Subject: A drinks display that drives itself

Hello,

We fit out supermarkets. Shoppers walk past a fixed drinks stand, so we want a self-driving shelf robot that takes drinks through the aisles and lets people help themselves. We would take 3,000 a year, at no more than €2,200 each ex works.

It needs two open shelves for 5 kg each and, at the bottom, a container for 10 kg that staff can lift out. The top shelf takes one-litre bottles 242 mm tall, the other takes bottles 130 mm tall, and each shows a price card. People reach in from behind and from both sides. We also want a touch screen facing forward and a sign. Keep the body under 1.2 m, so that people see over it, and the sign under 1.7 m.

Our narrowest gap is 550 mm, and the robot must turn round on the spot within 650 mm. The floors have dips and humps of 8 mm and ramps of 5 degrees. Fully loaded it should do 0.8 m/s and stop within 0.3 m on the level. If its front touches someone, it must stop by itself.

One charge has to last a 12-hour day. Our docks have two sprung contacts, 90 and 122 mm above the floor. Drinks get spilt, and that must never reach the electrics. Two people lift the robot into a van, so 40 kg is the limit.

You mould plastics and build sheet-metal equipment. Please keep to two side slides in any mould, and to final assembly by two people with hand tools.

Regards,
Store Equipment Purchasing

The designer's answer:

**What the aisle and the load ask**

The robot weighs 36 kg, or 56 kg with 20 kg of drinks. On a 5 degree ramp gravity pulls with 56 × 9.81 × sin 5° = 48 N. With 2% rolling resistance, 11 N, the drive needs 59 N. Stopping from 0.8 m/s in 0.3 m takes 56 × 0.64 / 0.6 = 60 N.

**1. Drive wheels under the middle.** The turning circle decides this. With the axle midway, the farthest point is the front bumper's corner, about 250 mm out, so the robot turns in about 500 mm. An axle 150 mm further back would put the bumper's front 391 mm from the turning centre and need about 780 mm. Casters front and rear then carry the ends.

**2. Rockers, so that the tyres keep their grip.** Six wheels on a rigid base would leave the drive wheels hanging over a dip. Drive wheels on springs alone would follow it, but would leave the sideways support to the casters, whose tracks are only 184 and 212 mm. Each drive wheel therefore shares a rocking arm with a rear caster: the wheel is 87 mm ahead of the pivot and the caster's swivel 59 mm behind it. The tyres, on a 310 mm track, take a share of every kilogram loaded. A soft spring presses on each arm with 0.77 N/mm × 23 mm = 18 N. Going forward through a 10 mm dip, the arm turns 3.5 degrees and the body 1.2, which uses the 4.7 degrees that the buffers allow each way. In reverse the casters swing round, and the limit is 9 mm. I estimate 83 N on each tyre empty and 117 N loaded, still to be tested.

**3. Hub motors.** The battery well leaves about 75 mm between itself and each wheel, and the arm takes 25 of that. A gearmotor in line with the axle doesn't fit, so I buy 140 × 45 mm hub motors.
- The ramp needs 59 N × 0.07 m / 2 = 2.1 N m a wheel, and the motor is rated 5.
- The driver limits each wheel to 3 N m in driving and 2.5 in braking, to keep the casters down.
- The axle is clamped in a block on the arm. 117 N at 26 mm bends its flats with about 12 MPa.
- The tyres have a soft tread, 55 Shore A, for wet floors. Fully loaded, the ramp asks 59 / (2 × 117) = 0.25 of friction, and a harder tread would slip there in the wet.

**4. A cast chassis.** It has 51 tapped holes, the pivot ears, the battery well and the arches for the rear casters. Welded sheet would need an insert for each thread and a jig for the ears. At 3,000 a year a die-cast A380 chassis with 3.5 mm walls is the better buy. The 3.2 kg battery lies low, mostly behind the axle, and the bottom plate is 6.35 mm steel to keep the centre of mass down.

**5. A waist that the scanner sees through.** The laser scanner looks out through a slot between 157 and 184 mm high. Uprights running down to the chassis would stand right beside it. They end on a roof above the slot instead, and four posts carry the load past it. The front posts stand 47 mm behind the scanner's axis, out of its forward view.

**6. Shelves held from the front only.** Corner posts at the rear would stand where shoppers reach in. Two extruded uprights at the front carry each tray on a 4.76 mm aluminium carrier. 50 N at 166 mm bends the carrier's 190 mm root with 12 MPa. The trays are 260 mm apart, which leaves 148 mm between one price card and the next for taking bottles out over the guard rail. The tub has about 70 mm above it, or 57 under the price card, and needs a lift of 53 mm.

**7. Covers that mainly hide and shed.** The load goes through metal, so the covers are 3 mm ABS. Thermoformed covers would need cheaper tools, but trimming and glued-in brackets would cost labour on every unit. Moulded ones bring their lugs and bosses with them. I split the skin so that each piece draws straight: skirts, band and shell lengthwise, collar and hood upward. Only the collar and the tub need slides, two each.

**8. Spills.** The deck turns up behind the liner and has sealing screws, and foam closes the liner's slots above the carriers. The deck plate has no open holes over the boards. A 10 mm upstand on the collar turns away what runs down the band, and the chassis has drains.

**9. Stopping.** A hollow safety edge stands 15 mm ahead of the skirt. It and the stop button on the hood drop two relays in series, and the driver then brakes into a resistor under the chassis. Near people the robot slows to 0.1 m/s.

**10. Price.** Sheet parts are laser-cut and bent, which needs no press tools. Both shelves use the same tray, cover, pad and rail, and motors, casters, sensors and screen are bought.

**Cables.** Motor leads have slack for the rocking arms. The base's harness ends in three snap-in couplings in the deck plate, and the mast's harness climbs through clips on the cross members. The 10 mm lead holes in use have grommets.

**Making**
- Chassis: die cast, then milled, drilled, tapped and reamed. Its walls and bosses have draft.
- Covers, trays, tub, windows, lenses, pads and spring seats: moulded. Screw holes that cross the draw are drilled in jigs.
- Plates and brackets: laser-cut, most of them bent. Bends in S355 have a 6 mm inside radius.
- Uprights: extruded, sawn, drilled and tapped. Axle blocks: sawn from an extrusion and tapped.
- Swing arms: sawn bar, milled. Posts, spacers and pivot pins: turned.
- Guard hoops and charging strips: bent rod. The rails are welded, then powder coated.
- Springs: coiled. Foam and cards: die-cut. Contact holder, back stop and sign: laser-cut. Pole: sawn profile.
- Circuit boards: etched and soldered.

**Assembly and service**
1. Fit posts, front casters, rocking arms, springs and buffers to the chassis.
2. Add battery lid, computer, boards, sensors and collar.
3. Screw deck plate, uprights and scanner roof together on the bench, and lower this mast onto the posts.
4. Fit cross members, head bracket and harness, then band, shell, hood and screen.
5. Fit deck, carriers and liner.
6. Fit battery and bottom plate from below and the skirts from front and rear, then trays, tub and sign.

The skirts, bottom plate and battery come off with the body in place. The fuses are behind the rear skirt.

**Check against the brief**
- Gap of 550 mm: met, 414 mm over skirt and sign pole. Turning in 650 mm: met, about 500. Both are to be checked again with the larger base.
- Body under 1.2 m: met, 1,082 mm. Sign under 1.7 m: met, 1,531 mm.
- Mass: 36 kg as drawn; with brakes and larger base to be weighed against the 40.
- Loads of 5, 5 and 10 kg: the carriers bear the shelves' 5 kg each. Even at the tray's rear edge that makes 50 N × 327 mm / 718 mm³ = 23 MPa at the carrier's root, and about 27 beside its opening, against a yield of about 160; the whole robot is to be tested.
- Bottles: met. The 242 mm ones in the front row have about 30 mm above them, so that row comes out after the rear one, and the 130 mm ones pass a 148 mm gap.
- Reach from behind and both sides: met, over the guard rails, where only the sign's pole, 14 mm wide from the side, stands in the way. Forward touch screen, sign and two price cards: met, as drawn.
- Dips and humps of 8 mm: met, the arms follow 10 mm going forward and 9 mm in reverse.
- Ramp of 5 degrees at 0.8 m/s: met for torque, 2.1 N m of the 3 allowed, and for speed, 109 rpm of the motor's 200. Grip is to be tested. A wet ramp counts as missed until the robot has climbed one fully loaded on its soft tread, since the 0.25 of friction that this asks rests on an estimated tyre load; the tread may wear faster.
- Stop in 0.3 m: 71 N on 56 kg gives 0.25 m, and 0.27 if the changes below bring it to 60 kg, to be tested. It asks 71 / (2 × 117) = 0.30 of friction, more than the ramp, so the test must include a wet floor. With the driver dead, the resistor alone needs an estimated 0.6 m.
- Stop on touch: to be tested at the safety edge, missed above it. The edge feels only what it meets about 28 to 54 mm above the floor. A hip or hand that meets the shell first stops nothing, so the shell needs a touch sensor too, which isn't in the model yet.
- 12 hours: 35 W takes 420 Wh of the pack's 539, and 5 W for the brakes another 60, to be tested. That leaves 11% for ageing, so the pack must grow or its renewal be planned.
- Dock contacts: met, strips at 90 and 122 mm.
- Spills: to be tested, once seals close the gaps in the slot's floor, 2 mm round the scanner and 0.75 mm round the front posts, which are still open as drawn.
- Mould slides: met, two at most. Assembly by two people with hand tools: to be tested.
- Price: not costed, which must be done against the €2,200 before release. Decision 10 and the straight-drawn moulds serve it; brakes, larger base and the shell's touch sensor add to it.

Besides the wet ramp, touch on the shell and the gaps in the slot's floor, two needs are missed: holding on a ramp without power, and standing up to a push. There is no friction brake: stopped by its button on a 5 degree ramp, the robot creeps at about 0.09 m/s, and switched off it rolls, so it must be parked on the level. Each drive wheel must get a spring-applied brake that holds at least 60 × 9.81 × sin 5° × 0.07 / 2 = 1.8 N m without power, for a robot grown to 40 kg and its drinks; to stay open, both together may draw 5 W on average. Their bite on the move is to be worked out, so that a dead driver still means a stop in 0.3 m, and the casters stay down even when a live one brakes with its 71 N. And about 27 N m, or 25 N at the top of the hood, starts to rock it when empty. A child can push that hard: casters and arm pivots must move outward under a larger base that also takes in the brakes, for which gap and turning circle have room. How far is to be worked out and tested, also with only the top shelf full, so that the tyres keep their load and base and brakes together add no more than the 4 kg left for lifting. The model below has neither of these two changes, and mustn't be released without them, the shell's touch sensor and the seals in the slot's floor, nor before its tyres have climbed the wet ramp.

design.py (build123d, millimetres) builds the pieces and their assembly, and ends with product, the parts list, where each made piece names the folder of its shop programs. Part 1 of 4:

FILE: design.py
"""Tray delivery robot with shop fittings. It drives toward +y; the open side with the charging strips is its rear."""
import math
from functools import cache

from build123d import *


# ---- Skin. Rows: z, half width, rear y, front y, y of the widest line, fullness of the rear and of the front half
BASE_ROWS = (
    (0, 188, -216, 222, 0, 2.7, 2.7),
    (22, 195, -226, 226, 0, 2.7, 2.7),
    (55, 199, -232, 226, 0, 2.7, 2.7),
    (90, 200, -231, 226, 0, 2.7, 2.7),
    (130, 199, -227, 225, 0, 2.7, 2.7),
    (160, 198, -223, 223, 0, 2.7, 2.7),
    (200, 196, -217, 219, 0, 2.7, 2.7),
    (240, 192, -209, 212, 0, 2.7, 2.7),
)
BASE_LEVELS = range(0, 241, 12)
BODY_ROWS = (
    (160, 197, -221, 220, 0, 2.7, 2.7),
    (225, 193, -213, 220, 0, 2.7, 2.7),
    (330, 188, -199, 220, 0, 2.7, 2.7),
    (520, 182, -160, 220, 20, 2.7, 2.9),
    (700, 177, -110, 218, 45, 2.6, 3.1),
    (880, 169, -60, 215, 70, 2.6, 3.4),
    (960, 164, -42, 214, 78, 2.6, 3.6),
    (1015, 153, -32, 205, 80, 2.6, 3.6),
    (1046, 137, -22, 191, 80, 2.6, 3.6),
    (1062, 120, -8, 178, 84, 2.6, 3.6),
    (1076, 92, 30, 159, 93, 2.6, 3.6),
    (1085, 50, 76, 136, 106, 2.6, 3.6),
)
BODY_LEVELS = (*range(160, 1001, 24), 1020, 1036, 1050, 1062, 1071, 1077, 1081, 1085)
# The liner's face. Rows: z, y in the middle, y at LINER_HALF from the middle
LINER_ROWS = ((270, 143, 28), (346, 143, 42), (420, 143, 58), (520, 143, 74), (620, 143, 87), (720, 143, 98), (820, 143, 106), (890, 141, 108), (950, 126, 105), (990, 92, 96), (1012, 50, 84), (1028, 8, 58), (1046, -21, 20), (1075, -45, -25))
LINER_LEVELS = (270, 346, 430, 520, 610, 700, 780, 845, 895, 932, 960, 980, 995, 1006, 1015, 1023, 1032, 1044, 1058, 1075)
LINER_HALF, LINER_POWER = 180, 3.2
RIM_R, RIM_PROUD, RIM_SHOULDER = 3, 0.8, 0.8  # the round rim along each side of the liner; its shoulder lies so far ahead of its centre
RIM_TONGUE = 5  # laps inside the shell
RIM_LEVELS = (*range(310, 911, 40), 935, 955, 970, 982, 992, 1001)
WALL, SEAM, BOND, FLANGE, DRAFT, LEAN = 3, 0.4, 0.15, 3, 1, 0.8
LAP, LAP_T, PLAY, FINGER, PANE_T, FLANGE_T = 3, 1.3, 0.2, (6, 8), 2, 2.5  # where covers and panes meet
FAR = 300  # beyond every cover
# Edges of the covers, from the side: y, z, radius
SKIRT_FOOT = ((-FAR, 26), (0, 22), (FAR, 26))
SKIRT_CREST_Y = -118
COLLAR_FOOT = ((-FAR, 127), (-130, 198, 60), (-82, 194, 35), (-42, 137, 25), (FAR, 132))
COLLAR_Z, SLOT_Z = 224, 157
COLLAR_OPENING, COLLAR_OPENING_Y, UPSTAND_H, UPSTAND_T = (174, 193, 125), -84, 10, 2.4
COLLAR_STAYS = ((30, -220, 161), (178, -110, 195), (196, 24, 136), (170, 140, 134), (104, 204, 133))  # x, y, z of the skirt's edge
COLLAR_TOP = ((-FAR, COLLAR_Z), (-125, COLLAR_Z, 200), (-72, 212, 25), (-38, SLOT_Z, 20), (FAR, SLOT_Z))
BODY_FOOT = ((-FAR, 227), (-125, 225, 200), (-72, 214, 40), (-28, 184.5, 40), (0, 184), (FAR, 188))
LEDGE_Z = 346
DECK_TOP = ((-FAR, 295), (-6, 310, 70), (24, LEDGE_Z, 6), (FAR, LEDGE_Z))
HOOD_FOOT = ((-FAR, 1006), (FAR, 998))
HOOD_Z = 1063
HOOD_TOP = ((-FAR, HOOD_Z), (92, HOOD_Z, 25), (119, 1082, 8), (FAR, 1082))
SCREEN_TILT = 27
SCREEN = Plane((0, 175, 992), (-1, 0, 0), (0, math.cos(math.radians(SCREEN_TILT)), math.sin(math.radians(SCREEN_TILT))))
BEZEL, BEZEL_H, BEZEL_SKIRT, GLASS, PANEL = (262, 180, 44), 11, 14, (244, 162, 28), (224, 142)  # 10.1 inch screen
BEZEL_SCREWS, BEZEL_HOLE = [(u, v) for u in (-121, 121) for v in (-40, 36)], 3.8
MARKER_AT, MARKER_D, STOP_AT, STOP_Z, STOP_DISH = (0, 40), 80, (-73, 57), HOOD_Z - 5, 38
HATCH, HATCH_Z, HATCH_SCREW_Z, HATCH_SEAT_X = (46, 31, 20), 238, 234, 176
HATCH_REST, HATCH_PORT = (44, 14), (22, 230)  # the rests behind a hatch, and the switch or socket that it covers
LAMP_TURN, SLIDE_TURN = 32, 45  # from the rear: the way that a tail lamp faces, and that its opening's slide draws
LAMP, SLIDE = (Plane.XZ.rotated((0, 0, turn)) for turn in (LAMP_TURN, SLIDE_TURN))
LAMP_OUTLINE = ((-58, 170, 2), (10, 176, 60), (54, 199, 2), (17, 203, 18), (-4, 186, 35), (-55, 177, 2))
LAMP_SEAT, LAMP_MIDDLE, LAMP_SLANT, LAMP_SCREW_PITCH = 212, (0, 184), 17, 54
STRIP_ZS, STRIP_YS, STRIP_D, STRIP_HALF, STRIP_BOW, STRIP_BEND = (90, 122), (-231, -228), 7.938, 60, 500, 12
HOLDER_Y, HOLDER_T, HOLDER_SCREW_X, HOLDER_Z = -204, 5, 30, 106
LOW_CAMERA_Z, LOW_WINDOW, HIGH_WINDOW = 108, (196, 28), (100, 24)
SPEAKERS, SPEAKER_Y, PANEL_Z, PANEL_Y, PANEL_PITCH = ((-32, 820), (32, 820)), 207, 275, 217, 36

# ---- Load spaces
TUB_Y, TUB_TURN, TUB_FOOT_R, TUB_TOP_R, TUB_H, TUB_DIP, TUB_CORNER, TUB_BEAD = -32, 18, 145, 170, 171, 131, 28, (1.2, 7)
TUB_RING_R, RECESS_R, RECESS_DRAFT, RECESS_BLEND, DECK_BLEND = 108, 149, 7, 4, 2
TRAY_Y, TRAY_ZS, TRAY = -22, (515, 775), (179, 161, 110)
TRAY_EDGE, TRAY_LIP, TRAY_RIB = 9, 2.5, 11
TRAY_SCREWS = [(x, y) for x in (-80, 80) for y in (-90, 0, 90)]
ROOT_Y, ROOT_W, PAD_T = 140, 146, 2
RAIL_D, RAIL_INSET, RAIL_RISE, RAIL_END, RAIL_CHAMFER = 9.525, 9, 66, 22, 1
OVAL_ANGLE = 12  # half the angle of an oval's flat arcs

# ---- Frame
THICK, THIN, CARRIER_T, PLATE_T = 3.04, 1.9, 4.76, 6.35  # sheet gauges
HARD_BEND = 6  # inside radius of the bends in S355
CLINCH_HOLE = {3: 4.2, 4: 5.4}  # for self-clinching nuts M3 and M4
FLOOR_Z, CHASSIS_Z, WELL_Z, PLATE_Z, CAST_WALL = 70, 90, 36, 30, 3.5
ROOF_Z, DECK_Z = 188, 250  # underside of the scanner roof, top of the deck plate
UPRIGHT_X, UPRIGHT_Y, UPRIGHT_W, UPRIGHT_D, UPRIGHT_TOP = 70, 156, 30, 34, 950
MEMBER_ZS, LINER_SCREW_X, SHELL_SCREW_X = (420, 660, 896), 140, 122
FRAME_Y = UPRIGHT_Y - THICK  # rear face of the cross members
HEAD_Z, HEAD_T = 1040, CARRIER_T  # top and gauge of the head bracket
POST_D, PILOT, PILOT_SEAT = 19.05, (9.8, 2.5), (10, 3)
FLOAT = 1.5  # a slot lets a moulding be so much longer or shorter


def both(*spots):
    """Each spot and its mirror image in x."""
    return [(side * x, *rest) for x, *rest in spots for side in (-1, 1)]


BAND_LUGS, SHELL_LUGS, LUG_Z, LUG_T = ((100, -162), (157, -66)), ((157, 72),), DECK_Z + 10, 2.4
REAR_LUGS, FRONT_LUGS, SKIRT_LUG_Z = ((166, -95), (66, -174)), ((166, 95), (50, 182)), FLOOR_Z - 10 - LUG_T  # a shelf at the side, a tongue at the end
FRONT_POSTS, REAR_POSTS = both((78, 101)), both((140, -104))
COLLAR_GATES = both((145, -148, COLLAR_Z + UPSTAND_H - 1))
SPINE_X = 69  # the rows of bosses beside the battery
COLLAR_SCREWS = both((135, 133), (SPINE_X, 0))
DECK_SCREWS = both((60, TUB_Y - 60), (60, TUB_Y + 60))
HOOD_SCREWS = both((48, 20), (44, 74))
SCANNER_Y = 148
CARRIER_W, SEAL, SEAL_Y, SEAL_GAP = 190, (190, 18, 3), 137.4, 2.1
POD, POD_L, POD_WALL, POD_ZS, POD_DIP = (34, 16), 38, 1.5, (734, 946), 50  # each plate detector looks down at the middle of its tray

# ---- Shop fittings and goods
RAIL_POST_D = 7.938
POLE, POLE_WALL, POLE_CORNER, POLE_ZS = (32, 14), 2, 2.5, (525, 1342)
SIGN_Z, SIGN_T = 1230, 3
SIGN_OUTLINE = (
    (12, 0, 3), (12, 108, 3), (-34, 112, 4), (-35, 141, 10), (-24, 161, 10), (-6, 180, 10), (-7, 213, 6), (11, 234, 20), (17, 268, 2), (-22, 240, 10), (-43, 244, 4),
    (-48, 278, 3), (-60, 266, 6), (-67, 238, 4), (-90, 250, 8), (-95, 280, 20), (-110, 304, 3), (-124, 278, 20), (-128, 258, 10), (-146, 246, 8), (-159, 258, 8),
    (-192, 258, 10), (-222, 296, 3), (-224, 261, 20), (-210, 237, 20), (-207, 219, 6), (-222, 207, 6), (-220, 193, 6), (-203, 183, 10), (-194, 162, 10), (-195, 143, 4),
    (-247, 141, 16), (-246, 34, 3), (-160, 28, 200), (-70, 2, 150),
)
CARD, CARD_TILT, BACK_STOP = (92, 112, 0.5), 5, (228, 60, 3)
LARGE_BOTTLE, SMALL_BOTTLE, NECK_D, CARTON = (118, 60, 222), (66, 32, 108), 26, (276, 74, 88)
LARGE_SPOTS = [(x, y) for y in (-19, -82) for x in (-50, 70)]
CARTON_Y = -38
BOXED_SPOTS = [(x, CARTON_Y + y) for x in (-102, -34, 34, 102) for y in (-17, 17)]
LOOSE_SPOTS = [(8, -98), (78, -96)]

# ---- Running gear
WHEEL_D, WHEEL_W, WHEEL_X = 140, 45, 155
AXLE_Z, AXLE_D, AXLE_FLATS = WHEEL_D / 2, 15, 12
HUB_BEARING_ZS = (-22, 9.5)
HUB_STACK, HUB_YOKE, HUB_END_TURN = 25, (50, 60), 3.5  # length of core and magnets, bore and diameter of the yoke, height of the end turns
# Each swing arm is a rocker, with the drive wheel ahead of its pivot and the rear caster behind it, so that the two share weight and payload
ARM_X, ARM_W, ARM_YS = 116, 25.4, (-109, 63)
ARM_TOP, ARM_FOOT, HEEL_Y = AXLE_Z - AXLE_FLATS / 2, FLOOR_Z - ARM_W, -65
PIVOT_Y, PIVOT_Z, PIN_D, BUSH_D = -87, 55, 10, 12
HEEL_SCREW_YS, HEEL_ROOM = (PIVOT_Y - 14, PIVOT_Y + 14), 3
EAR_GAP, EAR_T, EAR_R = 27.8, 6, 10
PIN_GRIP = EAR_GAP + 2 * EAR_T + 0.3
BLOCK_L, BLOCK_TOP, BLOCK_SCREW_Y = 42, 90, 14
SPRING_Y, SPRING_D, SPRING_WIRE, SPRING_COILS, SPRING_FREE, SEAT_T = 50, 20, 1.6, 14, 73, 2
BRIDGE_Z, BRIDGE_LEG_Y, BRIDGE_SCREW_Y, BRIDGE_WEB_Y = 118, 70, -PIVOT_Y, 48
REBOUND_Y, REBOUND_Z, REBOUND_W, REBOUND_LEG_X, REBOUND_SCREW_YS = -30, 31.5, 24, 87, (-6, 6)
SPRING_FITTED = BRIDGE_Z - ARM_TOP - 2 * SEAT_T
REAR_CASTER, FRONT_CASTER, CASTER_D, CASTER_TRAIL, CASTER_PLATE, CASTER_HOLES = (106, -146), (92, 159), 50, 18, 60, 48
CASTERS, CASTER_WAY = both(REAR_CASTER, FRONT_CASTER), 97
CASTER_PATTERN = [(u * CASTER_HOLES / 2, v * CASTER_HOLES / 2) for u in (-1, 1) for v in (-1, 1)]
NECK_W, TUNNEL_W, ARCH, ARCH_Z = 22, 26, (64, 68), 85.5  # the caster bracket's neck, and the chassis's tunnel and arch in which the bracket rocks

# ---- Chassis and what it carries
CHASSIS_HALF = ((136, -186, 14), (172, -130, 20), (172, -76, 10), (84, -76, 8), (84, 82, 8), (172, 82, 10), (172, 130, 20), (122, 195, 14))
BATTERY, BATTERY_Y, WELL, PLUG_BAY = (104, 198, 68), -77, (107, 200, 8), (32, 70)  # the pack lies behind the axle and balances the column
RIB_Z, RIB_X, RIB_YS, CASTER_BOSS_Z, FACE_STOCK, DRAINS = 87, 40, (-150, -109, 41, 103), 82, 0.6, both((156, -87), (85, -93), (104, 118))
LID_Z, LID_LEG_X, LID_FOOT_X, LID_SCREWS = 113, 58, 84, both((SPINE_X, RIB_YS[0]), (SPINE_X, -49), (SPINE_X, RIB_YS[2]))  # z: the lid's underside
STRAP_Z, STRAP_SCREWS = 35, both((SPINE_X, BATTERY_Y - 28), (SPINE_X, BATTERY_Y + 28))
FOAM, BATTERY_Z = (60, 140, 7), (STRAP_Z + LID_Z - BATTERY[2]) / 2  # the battery lies between two pads, each squeezed by 28%
BATTERY_PLUG, BATTERY_SOCKET = (24, 12, 16), (0, BATTERY_Y + BATTERY[1] / 2, 66)
RESISTOR, RESISTOR_Y, RESISTOR_HOLES, RESISTOR_WAYS = (65, 47.5, 26), 124, both((18.5, -17.5), (18.5, 17.5)), both((55, 117))
RESISTOR_SCREWS = [(x, y + RESISTOR_Y) for x, y in RESISTOR_HOLES]
CLIP, LID_CLIP, COUPLING, LIGHT_COUPLING_XS, BUMPER_COUPLING = (20, 16), (73, -68), (8, 22, 6), (-36, 36), (-24, 172)
BOARD, POWER_BOARD, BOARD_Y, BOARD_HOLES, BOARD_PROPS = (170, 72, 1.6), (220, 72, 1.6), -146, both((38, -26), (38, 26)), both((100, 0))
REAR_STACK, REAR_PROPS = ([(x, y + BOARD_Y) for x, y in holes] for holes in (BOARD_HOLES, BOARD_PROPS))
FRONT_STACK = both((RIB_X, 120), (RIB_X, 164))
POWER_Z = LID_Z + 12
DRIVER_Z = POWER_Z + BOARD[2] + 50  # room for the power board's plugs and the bends of their leads
SKIRT_SCREWS = both(*REAR_LUGS, *FRONT_LUGS)
PLATE_SCREWS = both((SPINE_X, 0), (154, -113), (149, 118)) + [(0, 180)]
CASTER_SCREWS = [(x + u, y + v) for x, y in both(FRONT_CASTER) for u, v in CASTER_PATTERN]
BRIDGE_SCREWS = both((ARM_X, -BRIDGE_SCREW_Y), (ARM_X, BRIDGE_SCREW_Y))
REBOUND_SCREWS = both(*((SPINE_X, REBOUND_Y + y) for y in REBOUND_SCREW_YS))
CHASSIS_M4 = sorted(set(LID_SCREWS + STRAP_SCREWS + REAR_PROPS + FRONT_STACK + SKIRT_SCREWS + PLATE_SCREWS + COLLAR_SCREWS + REBOUND_SCREWS + RESISTOR_SCREWS))
SENSOR_Z, SENSOR_FACE_Y, SCANNER_HOLES = CHASSIS_Z + 30, 180, both((22, -22), (22, 22))
CAMERA, CAMERA_HOLE_X, LOW_CAMERA_X, CAMERA_SPACER = (90, 25, 25), 22.5, 49, 25
COMPUTER_HOLES, HEAD_COMPUTER_HOLES = both((42, -66), (42, 66)), both((45, -23), (45, 23))
MARKER_HOLES, DETECTOR_HOLE_X = ((-15, -15), (15, 15)), 23
MARKER_SCREWS = [(MARKER_AT[0] + x, MARKER_AT[1] + y) for x, y in MARKER_HOLES]
HEAD_KNEE_Y, HEAD_SCREW_Z = 120, 934
DECK_FLANGE_HOLES, CARRIER_HOLES = (22, 38), (26, 52)  # from the outside of the bend
UPRIGHT_PORTS, UPRIGHT_THREAD = (15, 28), 10.5
UPRIGHT_TAPS = sorted([*MEMBER_ZS, HEAD_SCREW_Z, *(DECK_Z - THICK + h for h in DECK_FLANGE_HOLES), *(z - TRAY_RIB - h for z in TRAY_ZS for h in CARRIER_HOLES)])
BULKHEADS = {"Mast coupling": (-32, (14, 10)), "Ethernet coupling": (0, (15, 16)), "Shell coupling": (32, (10, 10))}  # through the deck plate: x, size
BULKHEAD_Y, BULKHEAD_ZS, BULKHEAD_EAR, STOP_COUPLING, STOP_COUPLING_X = 133, (-22, 20), 1.5, (13, 22, 6), -44
LEAD_HOLE, LEAD_BEND, BUMPER, BUMPER_Z, BUMPER_END, BUMPER_RAMP = 10, 18, (25, 15), 41, (185, 120), 20
BUMPER_LEAD = (BUMPER_COUPLING[0], 226, BUMPER_Z)
LAMP_BOARD, TRAY_LIGHT, LIGHT_LEAD_Z = (64, 14, 1.6), (50, 8, 3), 7
# Sockets, from the middle of their boards
POWER_PLUGS = {"battery": (102, -20), "drive": (102, 20), "brake": (88, 8), "dock": (16, -29), "charger": (16, 29), "stop": (-2, 30), "button": (-15, 30), "bumper": (-25, 30), "head": (-54, 30),
               "scanner": (-68, 30), "computer": (-92, 30), "monitor": (-104, 14), "logic": (-60, -30), "left lamp": (-84, -30), "right lamp": (2, -30)}
MAIN_FUSE = (82, -30)
DRIVER_PLUGS = {"supply": (0, 28), "left motor": (-64, 29), "right motor": (64, 29), "left sensors": (-64, -30), "right sensors": (64, -30), "bus": (0, -30), "logic": (-20, -30)}


# ================================================================ Shapes that several pieces share
UP = (Align.CENTER, Align.CENTER, Align.MIN)
DOWN = (Align.CENTER, Align.CENTER, Align.MAX)


def level(z):
    return Plane.XY.offset(z)


def across(y):
    """The upright plane at y: its sketch has x to the right and z up, and its normal points to the rear."""
    return Plane.XZ.offset(-y)


def rounded(corners):
    """A face through corners (x, y) or (x, y, radius)."""
    spots, runs = [Vector(c[0], c[1]) for c in corners], []
    for k, (corner, here) in enumerate(zip(corners, spots)):
        back, on = (spots[k - 1] - here).normalized(), (spots[(k + 1) % len(spots)] - here).normalized()
        if len(corner) == 2:
            runs.append([here])
            continue
        half, r = math.acos(back.dot(on)) / 2, corner[2]
        runs.append([here + back * (r / math.tan(half)), here + (back + on).normalized() * (r / math.sin(half) - r), here + on * (r / math.tan(half))])
    edges = [Edge.make_three_point_arc(*run) for run in runs if len(run) == 3]
    edges += [Edge.make_line(runs[k - 1][-1], run[0]) for k, run in enumerate(runs) if (runs[k - 1][-1] - run[0]).length > 1e-6]
    face = Face(Wire(edges))
    return face if face.normal_at().Z > 0 else -face


def oval_radii(a, b, r):
    """Radii of the end and side arcs of an oval with half sizes a and b and corners r."""
    s, t = math.sin(math.radians(OVAL_ANGLE)), math.tan(math.radians(OVAL_ANGLE / 2))
    return r + (a - r - t * (b - r)) / (1 - t * t) / s, r + (b - r - t * (a - r)) / (1 - t * t) / s


def track(start, heading, moves):
    """Edges of a flat path from start: a move is a length, or (radius, degrees to the left)."""
    here, way, edges = Vector(start), Vector(heading), []
    for move in moves:
        if isinstance(move, tuple):
            r, turn = move
            arm = way.rotate(Axis.Z, -math.copysign(90, turn)) * r
            there = here - arm + arm.rotate(Axis.Z, turn)
            edges.append(Edge.make_three_point_arc(here, here - arm + arm.rotate(Axis.Z, turn / 2), there))
            way = way.rotate(Axis.Z, turn)
        else:
            there = here + way * move
            edges.append(Edge.make_line(here, there))
        here = there
    return edges


def oval(a, b, r, inset=0):
    """A rounded square of eight tangent arcs."""
    end, side = oval_radii(a, b, r)
    flat, corner = 2 * OVAL_ANGLE, (r - inset, 90 - 2 * OVAL_ANGLE)
    out = Vector(1, 0).rotate(Axis.Z, -OVAL_ANGLE)
    return Face(Wire(track(Vector(a - side, 0) + out * (side - inset), out.rotate(Axis.Z, 90), [(side - inset, flat), corner, (end - inset, flat), corner] * 2)))


def grown(face, by):
    wider = Face(face.outer_wire().offset_2d(by)) if by else face
    return wider if wider.normal_at().Z > 0 else -wider


def prism(face, plane, start, end):
    return Solid.extrude(plane.offset(start) * face, plane.z_dir * (end - start))


def flare(face, plane, start, end, true_at, draft):
    """A prism that has the face's size at true_at, and widens along the plane's normal by its draft."""
    return Solid.make_loft([(plane.offset(w) * grown(face, (w - true_at) * math.tan(math.radians(draft)))).outer_wire() for w in (start, end)], ruled=True)


def peg(at, way, d, length, draft=DRAFT):
    """A round boss or core pin that is d across at its start and widens by its draft."""
    return Solid.make_cone(d / 2, d / 2 + length * math.tan(math.radians(draft)), length, Plane(at, z_dir=way)) if draft else Solid.make_cylinder(d / 2, length, Plane(at, z_dir=way))


def brick(x0, x1, y0, y1, z0, z1):
    return Solid.make_box(abs(x1 - x0), abs(y1 - y0), abs(z1 - z0), Plane((min(x0, x1), min(y0, y1), min(z0, z1))))


def under(edge, lift=0):
    """All that lies under an edge seen from the side."""
    return prism(grown(rounded([*edge, (FAR, -50), (-FAR, -50)]), lift), Plane.YZ, -FAR, FAR)


def over(edge, lift=0):
    return prism(grown(rounded([*edge, (FAR, 1200), (-FAR, 1200)]), -lift), Plane.YZ, -FAR, FAR)


def row_at(rows, z):
    """The sizes at height z, on smooth curves through the rows that never overshoot them."""
    rates = [[(v - u) / (b[0] - a[0]) for u, v in zip(a, b)] for a, b in zip(rows, rows[1:])]
    slopes = [rates[0], *([2 * p * q / (p + q) if p * q > 0 else 0 for p, q in zip(a, b)] for a, b in zip(rates, rates[1:])), rates[-1]]
    k = sum(z > row[0] for row in rows[1:-1])
    h = rows[k + 1][0] - rows[k][0]
    t = (z - rows[k][0]) / h
    return [(1 + 2 * t) * (1 - t) ** 2 * a + t * (1 - t) ** 2 * h * p + t * t * (3 - 2 * t) * b + t * t * (t - 1) * h * q for a, b, p, q in zip(rows[k], rows[k + 1], slopes[k], slopes[k + 1])][1:]


def girth(rows, z, inset, crease=True):
    """The level outline at z, inset square to the skin. Both halves lean in from the widest line, for draft."""
    a, rear, front, mid, *powers = row_at(rows, z)
    da, dr, df = (inset * math.hypot(1, (v - u) / 4) for u, v in zip(row_at(rows, z)[:3], row_at(rows, z + 4)[:3]))
    a, edges, steps = a - da, [], 16
    for deep, n in zip((rear + dr - mid, front - df - mid), powers):
        lean, spots = math.tan(math.radians(LEAN)) * abs(deep), []  # a faint crease at the parting
        for k in range(steps + 1):
            c, s = math.cos(k * math.pi / steps), abs(math.sin(k * math.pi / steps))
            r = (abs(c) ** n + s ** n) ** (-1 / n)
            spots.append(Vector((a - lean * r * s) * r * c, mid + deep * r * s, z))
        edges.append(Edge.make_spline(spots, [Vector(-lean * crease, way * deep) * (math.pi / steps) for way in (1, -1)], parameters=list(range(steps + 1)), scale=False))
    return Wire(edges)


@cache
def base(inset=0, crease=True):
    return Solid.make_loft([girth(BASE_ROWS, z, inset, crease) for z in BASE_LEVELS])


@cache
def body(inset=0):
    return Solid.make_loft([girth(BODY_ROWS, z, inset) for z in BODY_LEVELS if z <= BODY_LEVELS[-1] - inset])


def front_y(x, z):
    """Where the inside of the shell lies."""
    a, _, front, mid, _, n = row_at(BODY_ROWS, z)
    return mid + (front - WALL - mid) * (1 - abs(x / (a - WALL - 2)) ** n) ** (1 / n)


def liner_y(x, z):
    middle, edge = row_at(LINER_ROWS, z)
    return middle + (edge - middle) * abs(x / LINER_HALF) ** LINER_POWER


@cache
def bay(depth=0):
    """The open load space behind the liner's face, reaching depth into the liner."""
    def spot(x, z):
        normal = Vector(liner_y(x - 1, z) - liner_y(x + 1, z), 2, liner_y(x, z - 1) - liner_y(x, z + 1)).normalized()
        return Vector(x, liner_y(x, z), z) + normal * depth

    face = Shell.make_loft([Wire([Edge.make_spline([spot(x, z) for x in range(-220, 221, 20)], parameters=list(range(23)))]) for z in LINER_LEVELS]).face()
    return Solid.extrude(face, (0, -2 * FAR, 0))


def side_x(y, z):
    """Where the outside of the shell lies."""
    a, _, front, mid, _, n = row_at(BODY_ROWS, z)
    deep = abs(y - mid)
    return (a - math.tan(math.radians(LEAN)) * deep) * (1 - (deep / (front - mid)) ** n) ** (1 / n)


@cache
def rim_at(z):
    """The centre of the liner's right rim, which is flush with the shell, and the slope of the liner's face there."""
    y = liner_y(LINER_HALF, z)
    for _ in range(6):
        x = side_x(y + RIM_SHOULDER, z) - RIM_R
        slope = (liner_y(x - 1, z) - liner_y(x + 1, z)) / 2
        y = liner_y(x, z) + (RIM_R - RIM_PROUD) * math.hypot(1, slope)
    return x, y, slope


def along_rims(section):
    """A section, drawn about the rim's centre at each height, lofted up both sides."""
    return pair(Solid.make_loft([Pos(*rim_at(z)[:2], z) * section(z) for z in RIM_LEVELS]))


def rim_nose(z):
    flanks = Wire.make_polygon([(RIM_R, 0), (RIM_R + 0.2, 8), (-RIM_R - 0.2, 8), (-RIM_R, 0)], close=False)
    return Wire([Edge.make_three_point_arc((-RIM_R, 0), (0, -RIM_R), (RIM_R, 0)), *flanks.edges()])


def rim_surround(z):
    """What the core takes behind and beside the nose."""
    inner = -0.9 * RIM_R * math.sin(math.atan(rim_at(z)[2]))
    return Wire.make_polygon([(inner, -90), (80, -90), (80, RIM_SHOULDER + 1.5), (inner, RIM_SHOULDER + 1.5)])


def rim_tongue(z):
    tip = RIM_TONGUE * math.hypot(1, rim_at(z)[2])
    return Wire.make_polygon([(0.2 - RIM_R, -RIM_R - 2), (RIM_R + 2, -RIM_R - 2), (RIM_R + 2, tip), (0.45 - RIM_R, tip)])


def rim_rebate(z):
    """Room for the shell's edge."""
    x, y, _ = rim_at(z)
    root, end = ((side_x(y + v, z) - x - WALL - SEAM, v) for v in (RIM_SHOULDER, 14))
    return Wire.make_polygon([root, (10, root[1]), (10, end[1]), end])


def behind_rims(gap=0):
    """All that lies behind the rims' shoulders, seen from the side."""
    seam = [(rim_at(z)[1] + RIM_SHOULDER + gap, z) for z in RIM_LEVELS]
    rest = Wire.make_polygon([seam[-1], (0, 1100), (-FAR, 1100), (-FAR, RIM_LEVELS[0]), seam[0]], close=False)
    return prism(Face(Wire([Edge.make_spline(seam), *rest.edges()])), Plane.YZ, -FAR, FAR)


def shelf(x0, x1, y, z, way, start=-9, t=LUG_T):
    """A flat rib of a cover, from near y along its way to the wall, with draft along y."""
    def section(deep):
        more = deep * math.tan(math.radians(0.55))
        return Wire.make_polygon([(u, y + way * deep, w) for u, w in ((x0 - more, z - more), (x1 + more, z - more), (x1 + more, z + t + more), (x0 - more, z + t + more))])

    return Solid.make_loft([section(start), section(120)], ruled=True)


def pair(*shapes):
    return [copy for shape in shapes for copy in (shape.mirror(Plane.YZ), shape)]


def lugs(spots, z):
    """Shelves that reach in from a cover's side walls to its screws."""
    return pair(*(shelf(x - 7, FAR, y, z, math.copysign(1, y)) for x, y in spots))


def tongues(x, y, z):
    """Gusseted tongues that reach in from a skirt's end wall to its screws."""
    way = math.copysign(1, y)
    gusset = shelf(x - 0.7, x + 0.7, y, z, way, t=40) & prism(rounded([(y + way * 6, z + 1), (y + way * 70, z + 1), (y + way * 70, z + 28)]), Plane.YZ, 0, FAR)
    return pair(shelf(x - 5.5, x + 5.5, y, z, way, -7) + gusset)


def wall_at(skin, start, way):
    """Where a ray meets the inside of a cover, and the wall's normal there."""
    return max(skin(WALL).find_intersection_points(Axis(start, way)), key=lambda hit: hit[0].dot(Vector(way)))


def fingers(skin, way, spots):
    """Ribs along a cover's side walls, and their tips, which reach past its edge at (y, z) and lie behind the next cover."""
    ribs, tips = [], []
    for y, z in spots:
        x = wall_at(skin, (0, y, z), (1, 0, 0))[0].X - PLAY
        ribs.append(shelf(x - FINGER[0], FAR, y, z - LUG_T / 2, way, -FINGER[1]))
        plan = [(0, -FINGER[1]), (x - 2, -FINGER[1]), (x - 0.15, -4), (x + 0.1, 4), (0, 4)]
        tips.append(ribs[-1] & prism(rounded([(u, y + way * v) for u, v in plan]), Plane.XY, z - 5, z + 5))
    return pair(*ribs), pair(*tips)


def lug_holes(spots, z):
    return [peg((x, y, z - 1), (0, 0, 1), 4.5, WALL + 2, 0) for x, y in both(*spots)]


def slot(length, width, at=(0, 0)):
    return Face(Wire(track((at[0] - (length - width) / 2, at[1] - width / 2), (1, 0), [length - width, (width / 2, 180)] * 2)))


def bezel_holes():
    return [peg(SCREEN.from_local_coords((u, v, 1)), -SCREEN.z_dir, BEZEL_HOLE, WALL + 2, 0) for u, v in BEZEL_SCREWS]


def moulding(forms, *cuts):
    """A moulded piece: its outside, less its inside, less what slides and drills take."""
    outside, inside = forms
    with BuildPart() as piece:
        add(outside)
        add(inside, mode=Mode.SUBTRACT)
        if cuts:
            add(list(cuts), mode=Mode.SUBTRACT)
    return piece.part


# ================================================================ Covers. Each has an outside, which the cavity forms, and an inside, which the core forms
def skirt_top():
    """What lies over a skirt. The inner part of its wall rises behind the collar's edge, so that spills run off outside."""
    return over(COLLAR_FOOT, -SEAM) - (base(WALL - LAP_T) - over(COLLAR_FOOT, LAP - SEAM))


def rear_skirt_forms():
    with BuildPart() as outside:
        add(base())
        for z in STRIP_ZS:  # raised rims round the charging strips
            add(prism(slot(2 * STRIP_HALF + 16, 18, (0, z)), across(-200), 0, 60) & base(-1.5))
            add(prism(slot(2 * STRIP_HALF + 9, 9.5, (0, z)), across(-200), 0, 60), mode=Mode.SUBTRACT)
        add([under(SKIRT_FOOT), skirt_top() & brick(-FAR, FAR, -FAR, SKIRT_CREST_Y, 0, FAR)], mode=Mode.SUBTRACT)
    with BuildPart() as inside:
        add(base(WALL))
        ribs, tips = fingers(base, -1, ((-1, 100), (-1, 120)))
        add(lugs(REAR_LUGS[:1], SKIRT_LUG_Z) + tongues(*REAR_LUGS[1], SKIRT_LUG_Z) + ribs, mode=Mode.SUBTRACT)
        for at in both((HOLDER_SCREW_X, HOLDER_Y, HOLDER_Z)):  # bosses for the contact holder
            add(peg(at, (0, -1, 0), 8, 40), mode=Mode.SUBTRACT)
            add(peg(at, (0, -1, 0), 3.3, 22, -0.5))
        add(over(COLLAR_FOOT, -SEAM) & brick(-FAR, FAR, SKIRT_CREST_Y, FAR, 0, FAR))
        add(brick(-FAR, FAR, -SEAM / 2, FAR, -20, FAR))
        add(tips, mode=Mode.SUBTRACT)
    return outside.part, inside.part


def make_rear_skirt():
    return moulding(rear_skirt_forms(), *lug_holes(REAR_LUGS, SKIRT_LUG_Z))


def front_skirt_forms():
    with BuildPart() as outside:
        add(base())
        add(prism(slot(*LOW_WINDOW, (0, LOW_CAMERA_Z)), across(FAR), 0, 100), mode=Mode.SUBTRACT)  # depth cameras' window
        add(peg(Vector(BUMPER_LEAD) - Vector(0, 8), (0, 1, 0), 11, 16), mode=Mode.SUBTRACT)  # way for the bumper's plug
        add([under(SKIRT_FOOT), skirt_top()], mode=Mode.SUBTRACT)
    with BuildPart() as inside:
        add(base(WALL))
        ribs, tips = fingers(base, 1, ((1, 46), (1, 84)))
        add(lugs(FRONT_LUGS[:1], SKIRT_LUG_Z) + tongues(*FRONT_LUGS[1], SKIRT_LUG_Z) + ribs, mode=Mode.SUBTRACT)
        add(brick(-FAR, FAR, -FAR, SEAM / 2, -20, FAR))
        add(tips, mode=Mode.SUBTRACT)
    return outside.part, inside.part


def make_front_skirt():
    return moulding(front_skirt_forms(), *lug_holes(FRONT_LUGS, SKIRT_LUG_Z))


def collar_stay(x, y, z):
    """An upright rib of the collar, which reaches down behind the skirt's edge."""
    at, normal = wall_at(base, (0, 0, z + LAP), (x, y, 0))
    seat = Plane(at, (normal.X, normal.Y, 0), (0, 0, 1))

    def rib(*steps):
        halves = [(out, h, 0.7 + (h + 9) * math.tan(math.radians(0.55))) for out, h in steps]
        return Solid.make_loft([seat * Wire.make_polygon([(-12 - t, -t, h), (out, -t, h), (out, t, h), (-12 - t, t, h)]) for out, h, t in halves], ruled=True)

    return rib((-2.5, -9), (-PLAY - 0.1, -4), (0.1 - PLAY, 12)) + (rib((1.5, -2), (1.5, 75)) & over(COLLAR_FOOT, LAP))


def collar_forms():
    with BuildPart() as outside:
        add(base(crease=False))
        add(over(COLLAR_TOP), mode=Mode.SUBTRACT)
        skin = outside.faces().filter_by(GeomType.BSPLINE).edges()
        fillet([e for e in skin if e.bounding_box().min.Z > SLOT_Z - 1], 4)
        # The opening over the boards has an upstand, which rises behind the band and leads spills round to the sides
        upstand = flare(oval(*COLLAR_OPENING, -UPSTAND_T), level(COLLAR_Z), -20, 20, 0, -DRAFT)
        add(upstand - over(COLLAR_TOP, UPSTAND_H) - brick(-FAR, FAR, COLLAR_OPENING_Y, FAR, 0, FAR).rotate(Axis((0, COLLAR_OPENING_Y, COLLAR_Z - 20), (1, 0, 0)), 3))
        add(flare(oval(*COLLAR_OPENING), level(COLLAR_Z), -30, 30, 0, DRAFT) & brick(-FAR, FAR, -FAR, COLLAR_OPENING_Y, 0, FAR), mode=Mode.SUBTRACT)
        add([peg((x, y, z + 1), (0, 0, -1), 4.2, UPSTAND_H + 1) for x, y, z in COLLAR_GATES])  # stubs for the sprues
        with BuildSketch(level(SLOT_Z - 5)):  # the scanner and the front posts pass through the slot's floor
            with Locations((0, SCANNER_Y)):
                Circle(29)
            with Locations(FRONT_POSTS):
                Circle(POST_D / 2 + 0.75)
        extrude(amount=10, mode=Mode.SUBTRACT)
        for x, y in COLLAR_SCREWS:  # sunk screw seats
            add([peg((x, y, SLOT_Z - 4), (0, 0, 1), 10, 6, 3), peg((x, y, SLOT_Z - 9), (0, 0, 1), 4.5, 6, 0)], mode=Mode.SUBTRACT)
    with BuildPart() as inside:
        add(base(WALL))
        add(over(COLLAR_TOP, -WALL), mode=Mode.SUBTRACT)
        add([peg((x, y, SLOT_Z - 7), (0, 0, 1), 15, 6, 3) for x, y in COLLAR_SCREWS], mode=Mode.SUBTRACT)
        add([under(COLLAR_FOOT), base(LAP_T) - over(COLLAR_FOOT, LAP)])
        add(pair(*(collar_stay(*at) for at in COLLAR_STAYS)), mode=Mode.SUBTRACT)
    return outside.part, inside.part


def lamp_openings():
    rays = [base(WALL / 2).find_intersection_points(Axis(LAMP.from_local_coords((u, v, 0)), LAMP.z_dir)) for u, v, _ in LAMP_OUTLINE]
    in_wall = [SLIDE.to_local_coords(max((at for at, _ in ray), key=LAMP.z_dir.dot)) for ray in rays]
    right = flare(rounded([(at.X, at.Y, r) for at, (*_, r) in zip(in_wall, LAMP_OUTLINE)]), SLIDE, 180, FAR + 60, 170, 0.6)
    return [right.mirror(Plane.YZ), right]


def make_collar():
    return moulding(collar_forms(), *lamp_openings())


def pane_forms(outline, plane, skin):
    """A pane that lies flush in an opening. It is cored out thinner than its flange, which takes the gate and is bonded behind the wall."""
    with BuildPart() as outside:
        add(flare(outline, plane, 185, 250, 190, -0.6) & skin())
        add(prism(grown(outline, FLANGE), plane, 180, FAR) & skin(WALL + BOND))
    with BuildPart() as inside:
        add(skin(WALL + BOND + FLANGE_T))
        add(flare(grown(grown(outline, -PANE_T - 1.6), 1.4), plane, 185, 250, 190, -0.6) & skin(PANE_T))
    return outside.part, inside.part


def lamp_seat():
    """Where the right lamp board lies on its lens."""
    return LAMP.location * Location((*LAMP_MIDDLE, LAMP_SEAT), (0, 0, LAMP_SLANT))


def tail_lens_forms():
    outside, room = pane_forms(rounded(LAMP_OUTLINE), LAMP, base)
    with BuildPart() as inside:
        add(room)
        for u in (-LAMP_SCREW_PITCH / 2, LAMP_SCREW_PITCH / 2):  # bosses for the lamp board
            at = (lamp_seat() * Pos(u, 0)).position
            add(peg(at, LAMP.z_dir, 8.5 if u < 0 else 6, 25), mode=Mode.SUBTRACT)
            add(peg(at, LAMP.z_dir, 2.3, 10, -0.5))
    return outside, inside.part


@cache
def make_right_tail_lens():
    return moulding(tail_lens_forms())


def make_left_tail_lens():
    return mirror(make_right_tail_lens(), Plane.YZ)


def low_window_forms():
    return pane_forms(slot(*LOW_WINDOW), Plane((0, 0, LOW_CAMERA_Z), (1, 0, 0), (0, 1, 0)), base)


def make_low_window():
    return moulding(low_window_forms())


def high_window_forms():
    return pane_forms(slot(*HIGH_WINDOW), Plane((0, 0, MEMBER_ZS[-1]), (1, 0, 0), (0, 1, 0)), body)


def make_high_window():
    return moulding(high_window_forms())


def hatch_opening(inset=0):
    return prism(Pos(0, HATCH_Z) * oval(*HATCH, inset), Plane.YZ, -FAR, FAR)


def hatch_rests(way):
    return [(way * HATCH_REST[0], HATCH_Z + up * HATCH_REST[1]) for up in (-1, 1)]


def band_forms():
    with BuildPart() as outside:
        add(body())
        add([under(BODY_FOOT), over(DECK_TOP, -WALL - SEAM)], mode=Mode.SUBTRACT)
    with BuildPart() as inside:
        add(body(WALL))
        ribs, tips = fingers(body, -1, [(-1, 280), *hatch_rests(-1)])
        add(lugs(BAND_LUGS, LUG_Z) + ribs, mode=Mode.SUBTRACT)
        add(brick(-FAR, FAR, -SEAM / 2, FAR, 100, 400))
        add(hatch_opening())
        add(tips, mode=Mode.SUBTRACT)
    return outside.part, inside.part


def make_band():
    return moulding(band_forms(), *lug_holes(BAND_LUGS, LUG_Z))


def shell_forms():
    with BuildPart() as outside:
        add(body())
        split(bisect_by=SCREEN, keep=Keep.BOTTOM)
        add([under(BODY_FOOT), over(HOOD_FOOT, -SEAM)], mode=Mode.SUBTRACT)
        with BuildSketch(across(FAR)):  # the front's openings
            add(slot(*HIGH_WINDOW, (0, MEMBER_ZS[-1])))
            with Locations(SPEAKERS), GridLocations(0, 7, 1, 5):
                SlotOverall(32, 3)
            with Locations(both((PANEL_PITCH / 2, PANEL_Z))):
                Circle(6.1)
        extrude(amount=FAR - SPEAKER_Y - 1, mode=Mode.SUBTRACT)
        add(prism(slot(76, 34, (0, PANEL_Z)), across(FAR), 0, FAR - PANEL_Y), mode=Mode.SUBTRACT)  # flat for the power button and the charger's socket
        add(prism(slot(50, 16, (0, 966)), across(FAR), 0, 140), mode=Mode.SUBTRACT)  # way for the screen's cable
    with BuildPart() as inside:
        add(body(WALL))
        split(bisect_by=SCREEN.offset(-WALL), keep=Keep.BOTTOM)
        ribs, tips = fingers(body, 1, [(1, 198), (1, 296), *hatch_rests(1)])
        add(lugs(SHELL_LUGS, LUG_Z) + ribs, mode=Mode.SUBTRACT)
        add(prism(slot(82, 40, (0, PANEL_Z)), across(FAR), 0, FAR - PANEL_Y + WALL), mode=Mode.SUBTRACT)
        bosses = both(*((SHELL_SCREW_X, UPRIGHT_Y, z) for z in MEMBER_ZS))
        add([peg(at, (0, 1, 0), 8, 55, 0.6) for at in bosses] + [peg((x, SPEAKER_Y, z), (0, 1, 0), 51, 12) for x, z in SPEAKERS], mode=Mode.SUBTRACT)
        add([peg((x, y, z), (0, 1, 0), 3.3, front_y(x, z) - y - 1, -0.5) for x, y, z in bosses])
        add([peg((x, SPEAKER_Y, z), (0, 1, 0), 45, 5.5, -DRAFT) for x, z in SPEAKERS])
        add(behind_rims(SEAM) - under(DECK_TOP, -WALL - SEAM))
        add(brick(-FAR, FAR, -FAR, SEAM / 2, 100, 1200))
        add(hatch_opening())
        add(tips, mode=Mode.SUBTRACT)
    return outside.part, inside.part


def make_shell():
    return moulding(shell_forms(), *lug_holes(SHELL_LUGS, LUG_Z), *bezel_holes())


def hatch_forms():
    seat = Location((HATCH_SEAT_X, 0, HATCH_SCREW_Z), (50, 0, 0))
    with BuildPart() as outside:
        add(hatch_opening(0.7) & brick(HATCH_SEAT_X - 10, FAR, -FAR, FAR, 0, FAR))
        add(body(), mode=Mode.INTERSECT)
        add([seat * peg((2.5, 0, 0), (1, 0, 0), 8.4, 25), seat * peg((-2, 0, 0), (1, 0, 0), 4.5, 6, 0)], mode=Mode.SUBTRACT)
        add(prism(slot(16, 7, (0, HATCH_Z - HATCH[1])), Plane.YZ, 0, FAR), mode=Mode.SUBTRACT)  # nail notch
    with BuildPart() as inside:
        add(body(WALL - 0.1))
        add(seat * peg((0, 0, 0), (1, 0, 0), 12.4, 25), mode=Mode.SUBTRACT)
    return outside.part, inside.part


def make_side_hatch():
    return moulding(hatch_forms())


def hood_forms():
    with BuildPart() as outside:
        add(body())
        split(bisect_by=level(997), keep=Keep.TOP)
        split(bisect_by=SCREEN, keep=Keep.BOTTOM)
        add(over(HOOD_TOP), mode=Mode.SUBTRACT)
        with Locations((*MARKER_AT, HOOD_Z)):  # rebate and opening for the marker camera's window
            Cylinder(MARKER_D / 2 + 0.3, 1.5, align=DOWN, mode=Mode.SUBTRACT)
            Cylinder(MARKER_D / 2 - 6, 5, align=DOWN, mode=Mode.SUBTRACT)
        add(peg((*STOP_AT, STOP_Z), (0, 0, 1), STOP_DISH, 6, 20), mode=Mode.SUBTRACT)
        with Locations((*STOP_AT, STOP_Z)):  # 16 mm panel hole for the stop button, in a dish
            Cylinder(8.1, 5, align=DOWN, mode=Mode.SUBTRACT)
    with BuildPart() as inside:
        add(body(WALL))
        split(bisect_by=level(990), keep=Keep.TOP)
        split(bisect_by=SCREEN.offset(-WALL), keep=Keep.BOTTOM)
        add(over(HOOD_TOP, -WALL), mode=Mode.SUBTRACT)
        add(peg((*STOP_AT, STOP_Z - WALL), (0, 0, 1), STOP_DISH + WALL, 6, 20), mode=Mode.SUBTRACT)
        add([peg((x, y, HEAD_Z), (0, 0, 1), 8, 25) for x, y in HOOD_SCREWS], mode=Mode.SUBTRACT)
        add([peg((x, y, HEAD_Z), (0, 0, 1), 3.3, HOOD_Z - WALL - HEAD_Z, -0.5) for x, y in HOOD_SCREWS])
        add(under(HOOD_FOOT))
        add(bay(WALL + SEAM) & brick(-200, 200, -100, FAR, 980, 1070))
    return outside.part, inside.part


def make_hood():
    return moulding(hood_forms(), *bezel_holes())


def liner_forms(bound=None):
    """The back of the liner is its outside here, and the load space its inside."""
    wells = both(*((LINER_SCREW_X, FRAME_Y, z) for z in MEMBER_ZS))
    with BuildPart() as outside:
        add(bound or body())
        add(bay(WALL), mode=Mode.INTERSECT)
        add(along_rims(rim_tongue))
        add(along_rims(rim_rebate), mode=Mode.SUBTRACT)
        add(under(((-FAR, LEDGE_Z - 3), (FAR, LEDGE_Z + 3.5))), mode=Mode.SUBTRACT)
        add([peg(at, (0, -1, 0), 13.6, 60) for at in wells])
        add([peg(at, (0, -1, 0), 5.5, 5, 0) for at in wells], mode=Mode.SUBTRACT)
        with BuildSketch(across(FRAME_Y)):
            for z in TRAY_ZS:  # ways for the tray carriers and the tray lights' leads
                add(slot(12, 6, (0, z + LIGHT_LEAD_Z)))
                with Locations((0, z - TRAY_RIB + SEAL_GAP)):
                    RectangleRounded(CARRIER_W + 2, CARRIER_T + SEAL_GAP + 1, 1, align=(Align.CENTER, Align.MAX))
            add([slot(POD[0] + 2, POD[1] + 2, (0, z)) for z in POD_ZS])
        extrude(amount=80, mode=Mode.SUBTRACT)
    with BuildPart() as inside:
        add(bay())
        add(along_rims(rim_surround))
        add(along_rims(rim_nose), mode=Mode.SUBTRACT)
        add([peg((x, y - WALL, z), (0, -1, 0), 9.6, 70) for x, y, z in wells])
    return outside.part, inside.part


def make_liner():
    return moulding(liner_forms())


def bowl(r, z, height, lean, corner, y=0):
    """A round solid, r at its foot before the corner is rounded, that widens upward."""
    side = rounded([(0, z), (r, z, corner), (r + height * math.tan(math.radians(lean)), z + height), (0, z + height)])
    return Solid.revolve(Plane((0, y, 0), (0, 1, 0), (1, 0, 0)) * side, 360, Axis((0, y, 0), (0, 0, 1)))


def behind_liner(*steps):
    """A strip of the ledge in plan, lofted through steps (depth behind the liner's face, half width, z)."""
    def outline(depth, half, z):
        top = LEDGE_Z + 10
        spots = [Vector(x, liner_y(x, top), z) + Vector(liner_y(x - 1, top) - liner_y(x + 1, top), 2).normalized() * depth for x in (half * k / 10 for k in range(-10, 11))]
        rear = [Vector(spots[-1].X, 40, z), Vector(spots[0].X, 40, z)]
        return Wire([Edge.make_spline(spots, parameters=list(range(21))), *Wire.make_polygon([spots[-1], *rear, spots[0]], close=False).edges()])

    return Solid.make_loft([outline(*step) for step in steps], ruled=True)

def deck_forms():
    with BuildPart() as outside:
        add(body())
        add(over(DECK_TOP), mode=Mode.SUBTRACT)
        fillet([e for e in outside.faces().filter_by(GeomType.BSPLINE).edges() if e.bounding_box().min.Z > DECK_TOP[0][1]], DECK_BLEND)
        add(brick(-210, 210, 0, FAR, LEDGE_Z - 14, LEDGE_Z + 5) - (bay(WALL) & body(WALL + SEAM)) - behind_rims(-SEAM), mode=Mode.SUBTRACT)
        # The ledge runs on under the liner and turns up behind it, so that spills stay in the load space
        add(behind_liner((6.4, 170, LEDGE_Z - 6), (6, 169.6, LEDGE_Z + 8)) - behind_liner((3.6, 180, LEDGE_Z), (3.9, 180, LEDGE_Z + 10)))
        add(bowl(RECESS_R, DECK_Z + WALL, 130, RECESS_DRAFT, 26, TUB_Y), mode=Mode.SUBTRACT)
        fillet([e for e in outside.faces().filter_by(GeomType.CONE).edges() if e.bounding_box().min.Z > DECK_TOP[0][1]], RECESS_BLEND)
        add([peg((x, y, DECK_Z - 1), (0, 0, 1), 4.5, WALL + 2, 0) for x, y in DECK_SCREWS], mode=Mode.SUBTRACT)
    with BuildPart() as inside:
        add(under(DECK_TOP, -WALL))
        add(bowl(RECESS_R + 2.7, DECK_Z, 130, RECESS_DRAFT, 26 + WALL, TUB_Y), mode=Mode.SUBTRACT)
    return outside.part, inside.part


def make_deck():
    return moulding(deck_forms())


def bezel_forms():
    with BuildPart() as outside:
        with BuildSketch() as rim:
            RectangleRounded(*BEZEL)
        extrude(amount=1.5)
        extrude(outside.faces().sort_by(Axis.Z)[-1], BEZEL_H - 1.5, taper=7)
        fillet(outside.edges().group_by(Axis.Z)[-1], 3)
        add(flare(rim.sketch.face(), Plane.XY, -BEZEL_SKIRT, 0, 0, -DRAFT))
        with BuildSketch(level(BEZEL_H)):  # rebate for the cover glass
            RectangleRounded(GLASS[0] + 0.6, GLASS[1] + 0.6, GLASS[2] + 0.3)
        extrude(amount=-1.2, mode=Mode.SUBTRACT)
        with BuildSketch(level(BEZEL_H)):
            RectangleRounded(PANEL[0] + 2, PANEL[1] + 2, 3)
        extrude(amount=-5, mode=Mode.SUBTRACT)
    with BuildPart() as inside:
        with BuildSketch() as hollow:
            RectangleRounded(BEZEL[0] - 5, BEZEL[1] - 5, BEZEL[2] - 2.5)
        extrude(amount=BEZEL_H - WALL, taper=6)
        add([peg((u, v, 0), (0, 0, 1), 6, BEZEL_H) for u, v in BEZEL_SCREWS], mode=Mode.SUBTRACT)
        add([peg((u, v, 0), (0, 0, 1), 2.3, BEZEL_H - WALL, -0.5) for u, v in BEZEL_SCREWS])
        add(flare(hollow.sketch.face(), Plane.XY, -BEZEL_SKIRT, 0, 0, -DRAFT))
        add(Pos(0, 0, PLAY) * SCREEN.to_local_coords(body()) & brick(-FAR, FAR, -FAR, FAR, -BEZEL_SKIRT, 0))  # its skirt ends on the round shell
        add(brick(-FAR, FAR, -FAR, FAR, -50, -BEZEL_SKIRT))
    return outside.part, inside.part


def make_bezel():
    return moulding(bezel_forms())


def marker_window_forms():
    """A disc with a bead round its rim and a ring round the camera's eye."""
    r = MARKER_D / 2
    return turned((0, -1), (r, -1), (r, 2), (r - 1, 3.4, 0.8), (r - 3, 3.4, 0.8), (r - 4.5, 2), (15, 2), (14, 3), (12.5, 3), (11.5, 2), (0, 2)), brick(-FAR, FAR, -FAR, FAR, -50, 0)


def make_marker_window():
    return moulding(marker_window_forms())


POD_FACE = Plane((0, 0, POD_L - 7), (1, 0, 0), (0, -math.sin(math.radians(POD_DIP)), math.cos(math.radians(POD_DIP))))


def detector_pod_forms():
    """Its nose passes through the liner; the slanted end is the detector's window."""
    with BuildPart() as outside:
        add(flare(slot(*POD), Plane.XY, 0, POD_L, 0, -0.6))
        split(bisect_by=POD_FACE, keep=Keep.BOTTOM)
        add(flat_piece(slot(56, POD[1] + 2), 2, both((DETECTOR_HOLE_X, 0, 3.4))))
    with BuildPart() as inside:
        add(flare(grown(slot(*POD), -POD_WALL), Plane.XY, 0, POD_L - POD_WALL, 0, -0.6))
        split(bisect_by=POD_FACE.offset(-POD_WALL), keep=Keep.BOTTOM)
        Box(2 * FAR, 2 * FAR, 50, align=DOWN)
    return outside.part, inside.part


def make_detector_pod():
    return moulding(detector_pod_forms())


# ================================================================ Tub and trays
TUB_LEAN = math.degrees(math.atan((TUB_TOP_R - TUB_FOOT_R) / TUB_H))


def tub_forms():
    rim = [(-FAR, TUB_H), (-152, TUB_H, 14), (-112, TUB_DIP, 70), (112, TUB_DIP, 70), (152, TUB_H, 14), (FAR, TUB_H)]  # it dips between the handles
    above = rounded([*rim, (FAR, FAR), (-FAR, FAR)])
    with BuildPart() as outside:
        add(bowl(TUB_FOOT_R, 3, TUB_H, TUB_LEAN, TUB_CORNER))
        add(bowl(TUB_FOOT_R + TUB_BEAD[0], 3, TUB_H, TUB_LEAN, TUB_CORNER) & prism(grown(above, TUB_BEAD[1]), Plane.XZ, -FAR, FAR))  # bead along the rim
        with BuildSketch():  # foot ring
            Circle(TUB_RING_R)
            Circle(TUB_RING_R - 2.5, mode=Mode.SUBTRACT)
        extrude(amount=3)
    with BuildPart() as inside:
        add(bowl(TUB_FOOT_R - WALL, 6.5, TUB_H + 20, TUB_LEAN, TUB_CORNER - 3.5))
        add(prism(above, Plane.XZ, -FAR, FAR))
    return outside.part, inside.part


def hand_slots():
    return [prism(slot(92, 22, (0, TUB_H - 30)), Plane.YZ, side * 140, side * FAR) for side in (-1, 1)]


def make_tub():
    return moulding(tub_forms(), *hand_slots())


def tray_forms():
    with BuildPart() as outside:
        loft([level(-TRAY_RIB - 1) * oval(*TRAY), level(TRAY_LIP) * oval(*TRAY, 0.2)])
        loft([level(0) * oval(*TRAY, 3.8), level(TRAY_LIP) * oval(*TRAY, 3)], mode=Mode.SUBTRACT)
        with BuildSketch():  # root wall, which the pad's notch goes round
            with Locations((0, ROOT_Y + 1.25)):
                Rectangle(ROOT_W, 2.5)
        extrude(amount=10, taper=0.6)
        add([peg((x, y, -WALL - 1), (0, 0, 1), 4.5, WALL + 2, 0) for x, y in rail_screws()], mode=Mode.SUBTRACT)
    with BuildPart() as inside:
        loft([level(-TRAY_EDGE) * oval(*TRAY, 2.6), level(-WALL) * oval(*TRAY, 2.9)])
        with Locations((0, 0, -TRAY_EDGE)):
            Box(2 * FAR, 2 * FAR, 50, align=DOWN)
        rib = rounded([(-0.8, -TRAY_RIB), (0.8, -TRAY_RIB), (0.95, -WALL), (-0.95, -WALL)])  # ribs that bear on the carrier
        add([prism(Pos(x, 0) * rib, Plane.XZ, -125, 125) for x in {x for x, _ in TRAY_SCREWS}], mode=Mode.SUBTRACT)
        add([prism(Pos(y, 0) * rib, Plane.YZ, -135, 135) for y in {y for _, y in TRAY_SCREWS}], mode=Mode.SUBTRACT)
        add([peg((x, y, -TRAY_RIB), (0, 0, 1), 7.4, 10) for x, y in TRAY_SCREWS], mode=Mode.SUBTRACT)
        add([peg((x, y, -TRAY_RIB), (0, 0, 1), 2.7, 9.3, -0.5) for x, y in TRAY_SCREWS])
    return outside.part, inside.part


def make_tray():
    return moulding(tray_forms())


def tray_cover_forms():
    floor, rim = -TRAY_RIB - CARRIER_T, -TRAY_EDGE - SEAM
    with BuildPart() as outside:
        loft([level(floor - 2.5) * oval(*TRAY, 16), level(rim - 1.5) * oval(*TRAY, 1.2), level(rim + 1) * oval(*TRAY, 0.6)], ruled=True)
    with BuildPart() as inside:
        loft([level(floor) * oval(*TRAY, 16.5), level(rim) * oval(*TRAY, 4.5)])
        with Locations((0, 0, rim)):
            Box(2 * FAR, 2 * FAR, 50, align=UP)
        add(brick(-CARRIER_W / 2 - 1, CARRIER_W / 2 + 1, 100, FAR, floor, 0))  # way for the carrier
        add(brick(-CARRIER_W / 2 - 1, CARRIER_W / 2 + 1, 132, FAR, floor - 4, 0))
        add([peg((x, y, floor - 4), (0, 0, 1), 4.2, 5, 0) for x, y in TRAY_SCREWS])
    return outside.part, inside.part


def make_tray_cover():
    return moulding(tray_cover_forms())


def pad_forms():
    edge = RAIL_INSET + RAIL_D / 2 + 1
    with BuildPart() as outside:
        with BuildSketch(level(-1)) as outline:
            add(oval(*TRAY, edge))
            add(rounded([(-ROOT_W / 2 - 30, ROOT_Y + 25), (-ROOT_W / 2 - 3, ROOT_Y - 5, 8), (ROOT_W / 2 + 3, ROOT_Y - 5, 8), (ROOT_W / 2 + 30, ROOT_Y + 25)]), mode=Mode.SUBTRACT)
        extrude(amount=PAD_T + 1)
        with BuildSketch(level(PAD_T)):  # wavy grooves that take up spills
            for k, y in enumerate(range(-120, 121, 24)):
                way = (-1) ** k
                wave = Wire(track((-200, y), Vector(1, 0).rotate(Axis.Z, -16 * way), [(180, 32 * way), (180, -32 * way)] * 2))
                add(Face(wave.offset_2d(2)))
            add(grown(outline.sketch_local.face(), -4), mode=Mode.INTERSECT)
        extrude(amount=-0.6, mode=Mode.SUBTRACT)
    return outside.part, brick(-FAR, FAR, -FAR, FAR, -50, 0)


def make_pad():
    return moulding(pad_forms())


# ================================================================ Shop fittings
def rail_path():
    """Start, heading and moves of a guard hoop: from the front of the left side, round the rear."""
    end, side = oval_radii(*TRAY)
    flat, corner = 2 * OVAL_ANGLE, (TRAY[2] - RAIL_INSET, 90 - 2 * OVAL_ANGLE)
    out = Vector(-1, 0).rotate(Axis.Z, -OVAL_ANGLE)
    heading = out.rotate(Axis.Z, 90)
    start = Vector(side - TRAY[0], 0) + out * (side - RAIL_INSET) - heading * (RAIL_END / 2)
    return start, heading, [RAIL_END / 2, (side - RAIL_INSET, flat), corner, (end - RAIL_INSET, flat), corner, (side - RAIL_INSET, flat), RAIL_END / 2]


def rail_spot(edge, share):
    spot = track(*rail_path())[edge].position_at(share)
    return -spot.X, spot.Y


def rail_posts():
    return both(rail_spot(1, 0.16), rail_spot(1, 0.62))


def rail_screws():
    return both(rail_spot(1, 0.39), rail_spot(3, 0.1))


def rod(path, d, edge=0):
    edges = track(*path)
    with BuildPart() as bent:
        with BuildSketch(Plane(path[0], (0, 0, 1), path[1])):
            Circle(d / 2)
        sweep(path=Wire(edges))
        if edge:
            chamfer(bent.faces().filter_by(GeomType.PLANE).edges(), edge)
    return bent.part


def make_upper_hoop():
    return rod(rail_path(), RAIL_D, RAIL_CHAMFER)


def make_lower_hoop():
    with BuildPart() as hoop:
        add(make_upper_hoop())
        with Locations(rail_screws()):  # M4
            Hole(2)
    return hoop.part


def make_rail_post():
    with BuildPart() as post:
        Cylinder(RAIL_POST_D / 2, RAIL_RISE - RAIL_D, align=UP)
    return post.part


def flat_piece(outline, t, holes=()):
    """A piece of sheet with holes (x, y, d) and slots (x, y, d, float along y)."""
    with BuildPart() as piece:
        with BuildSketch():
            add(outline)
            for x, y, d, *play in holes:
                with Locations((x, y)):
                    if play:
                        SlotCenterToCenter(2 * play[0], d, rotation=90, mode=Mode.SUBTRACT)
                    else:
                        Circle(d / 2, mode=Mode.SUBTRACT)
        extrude(amount=t)
    return piece.part
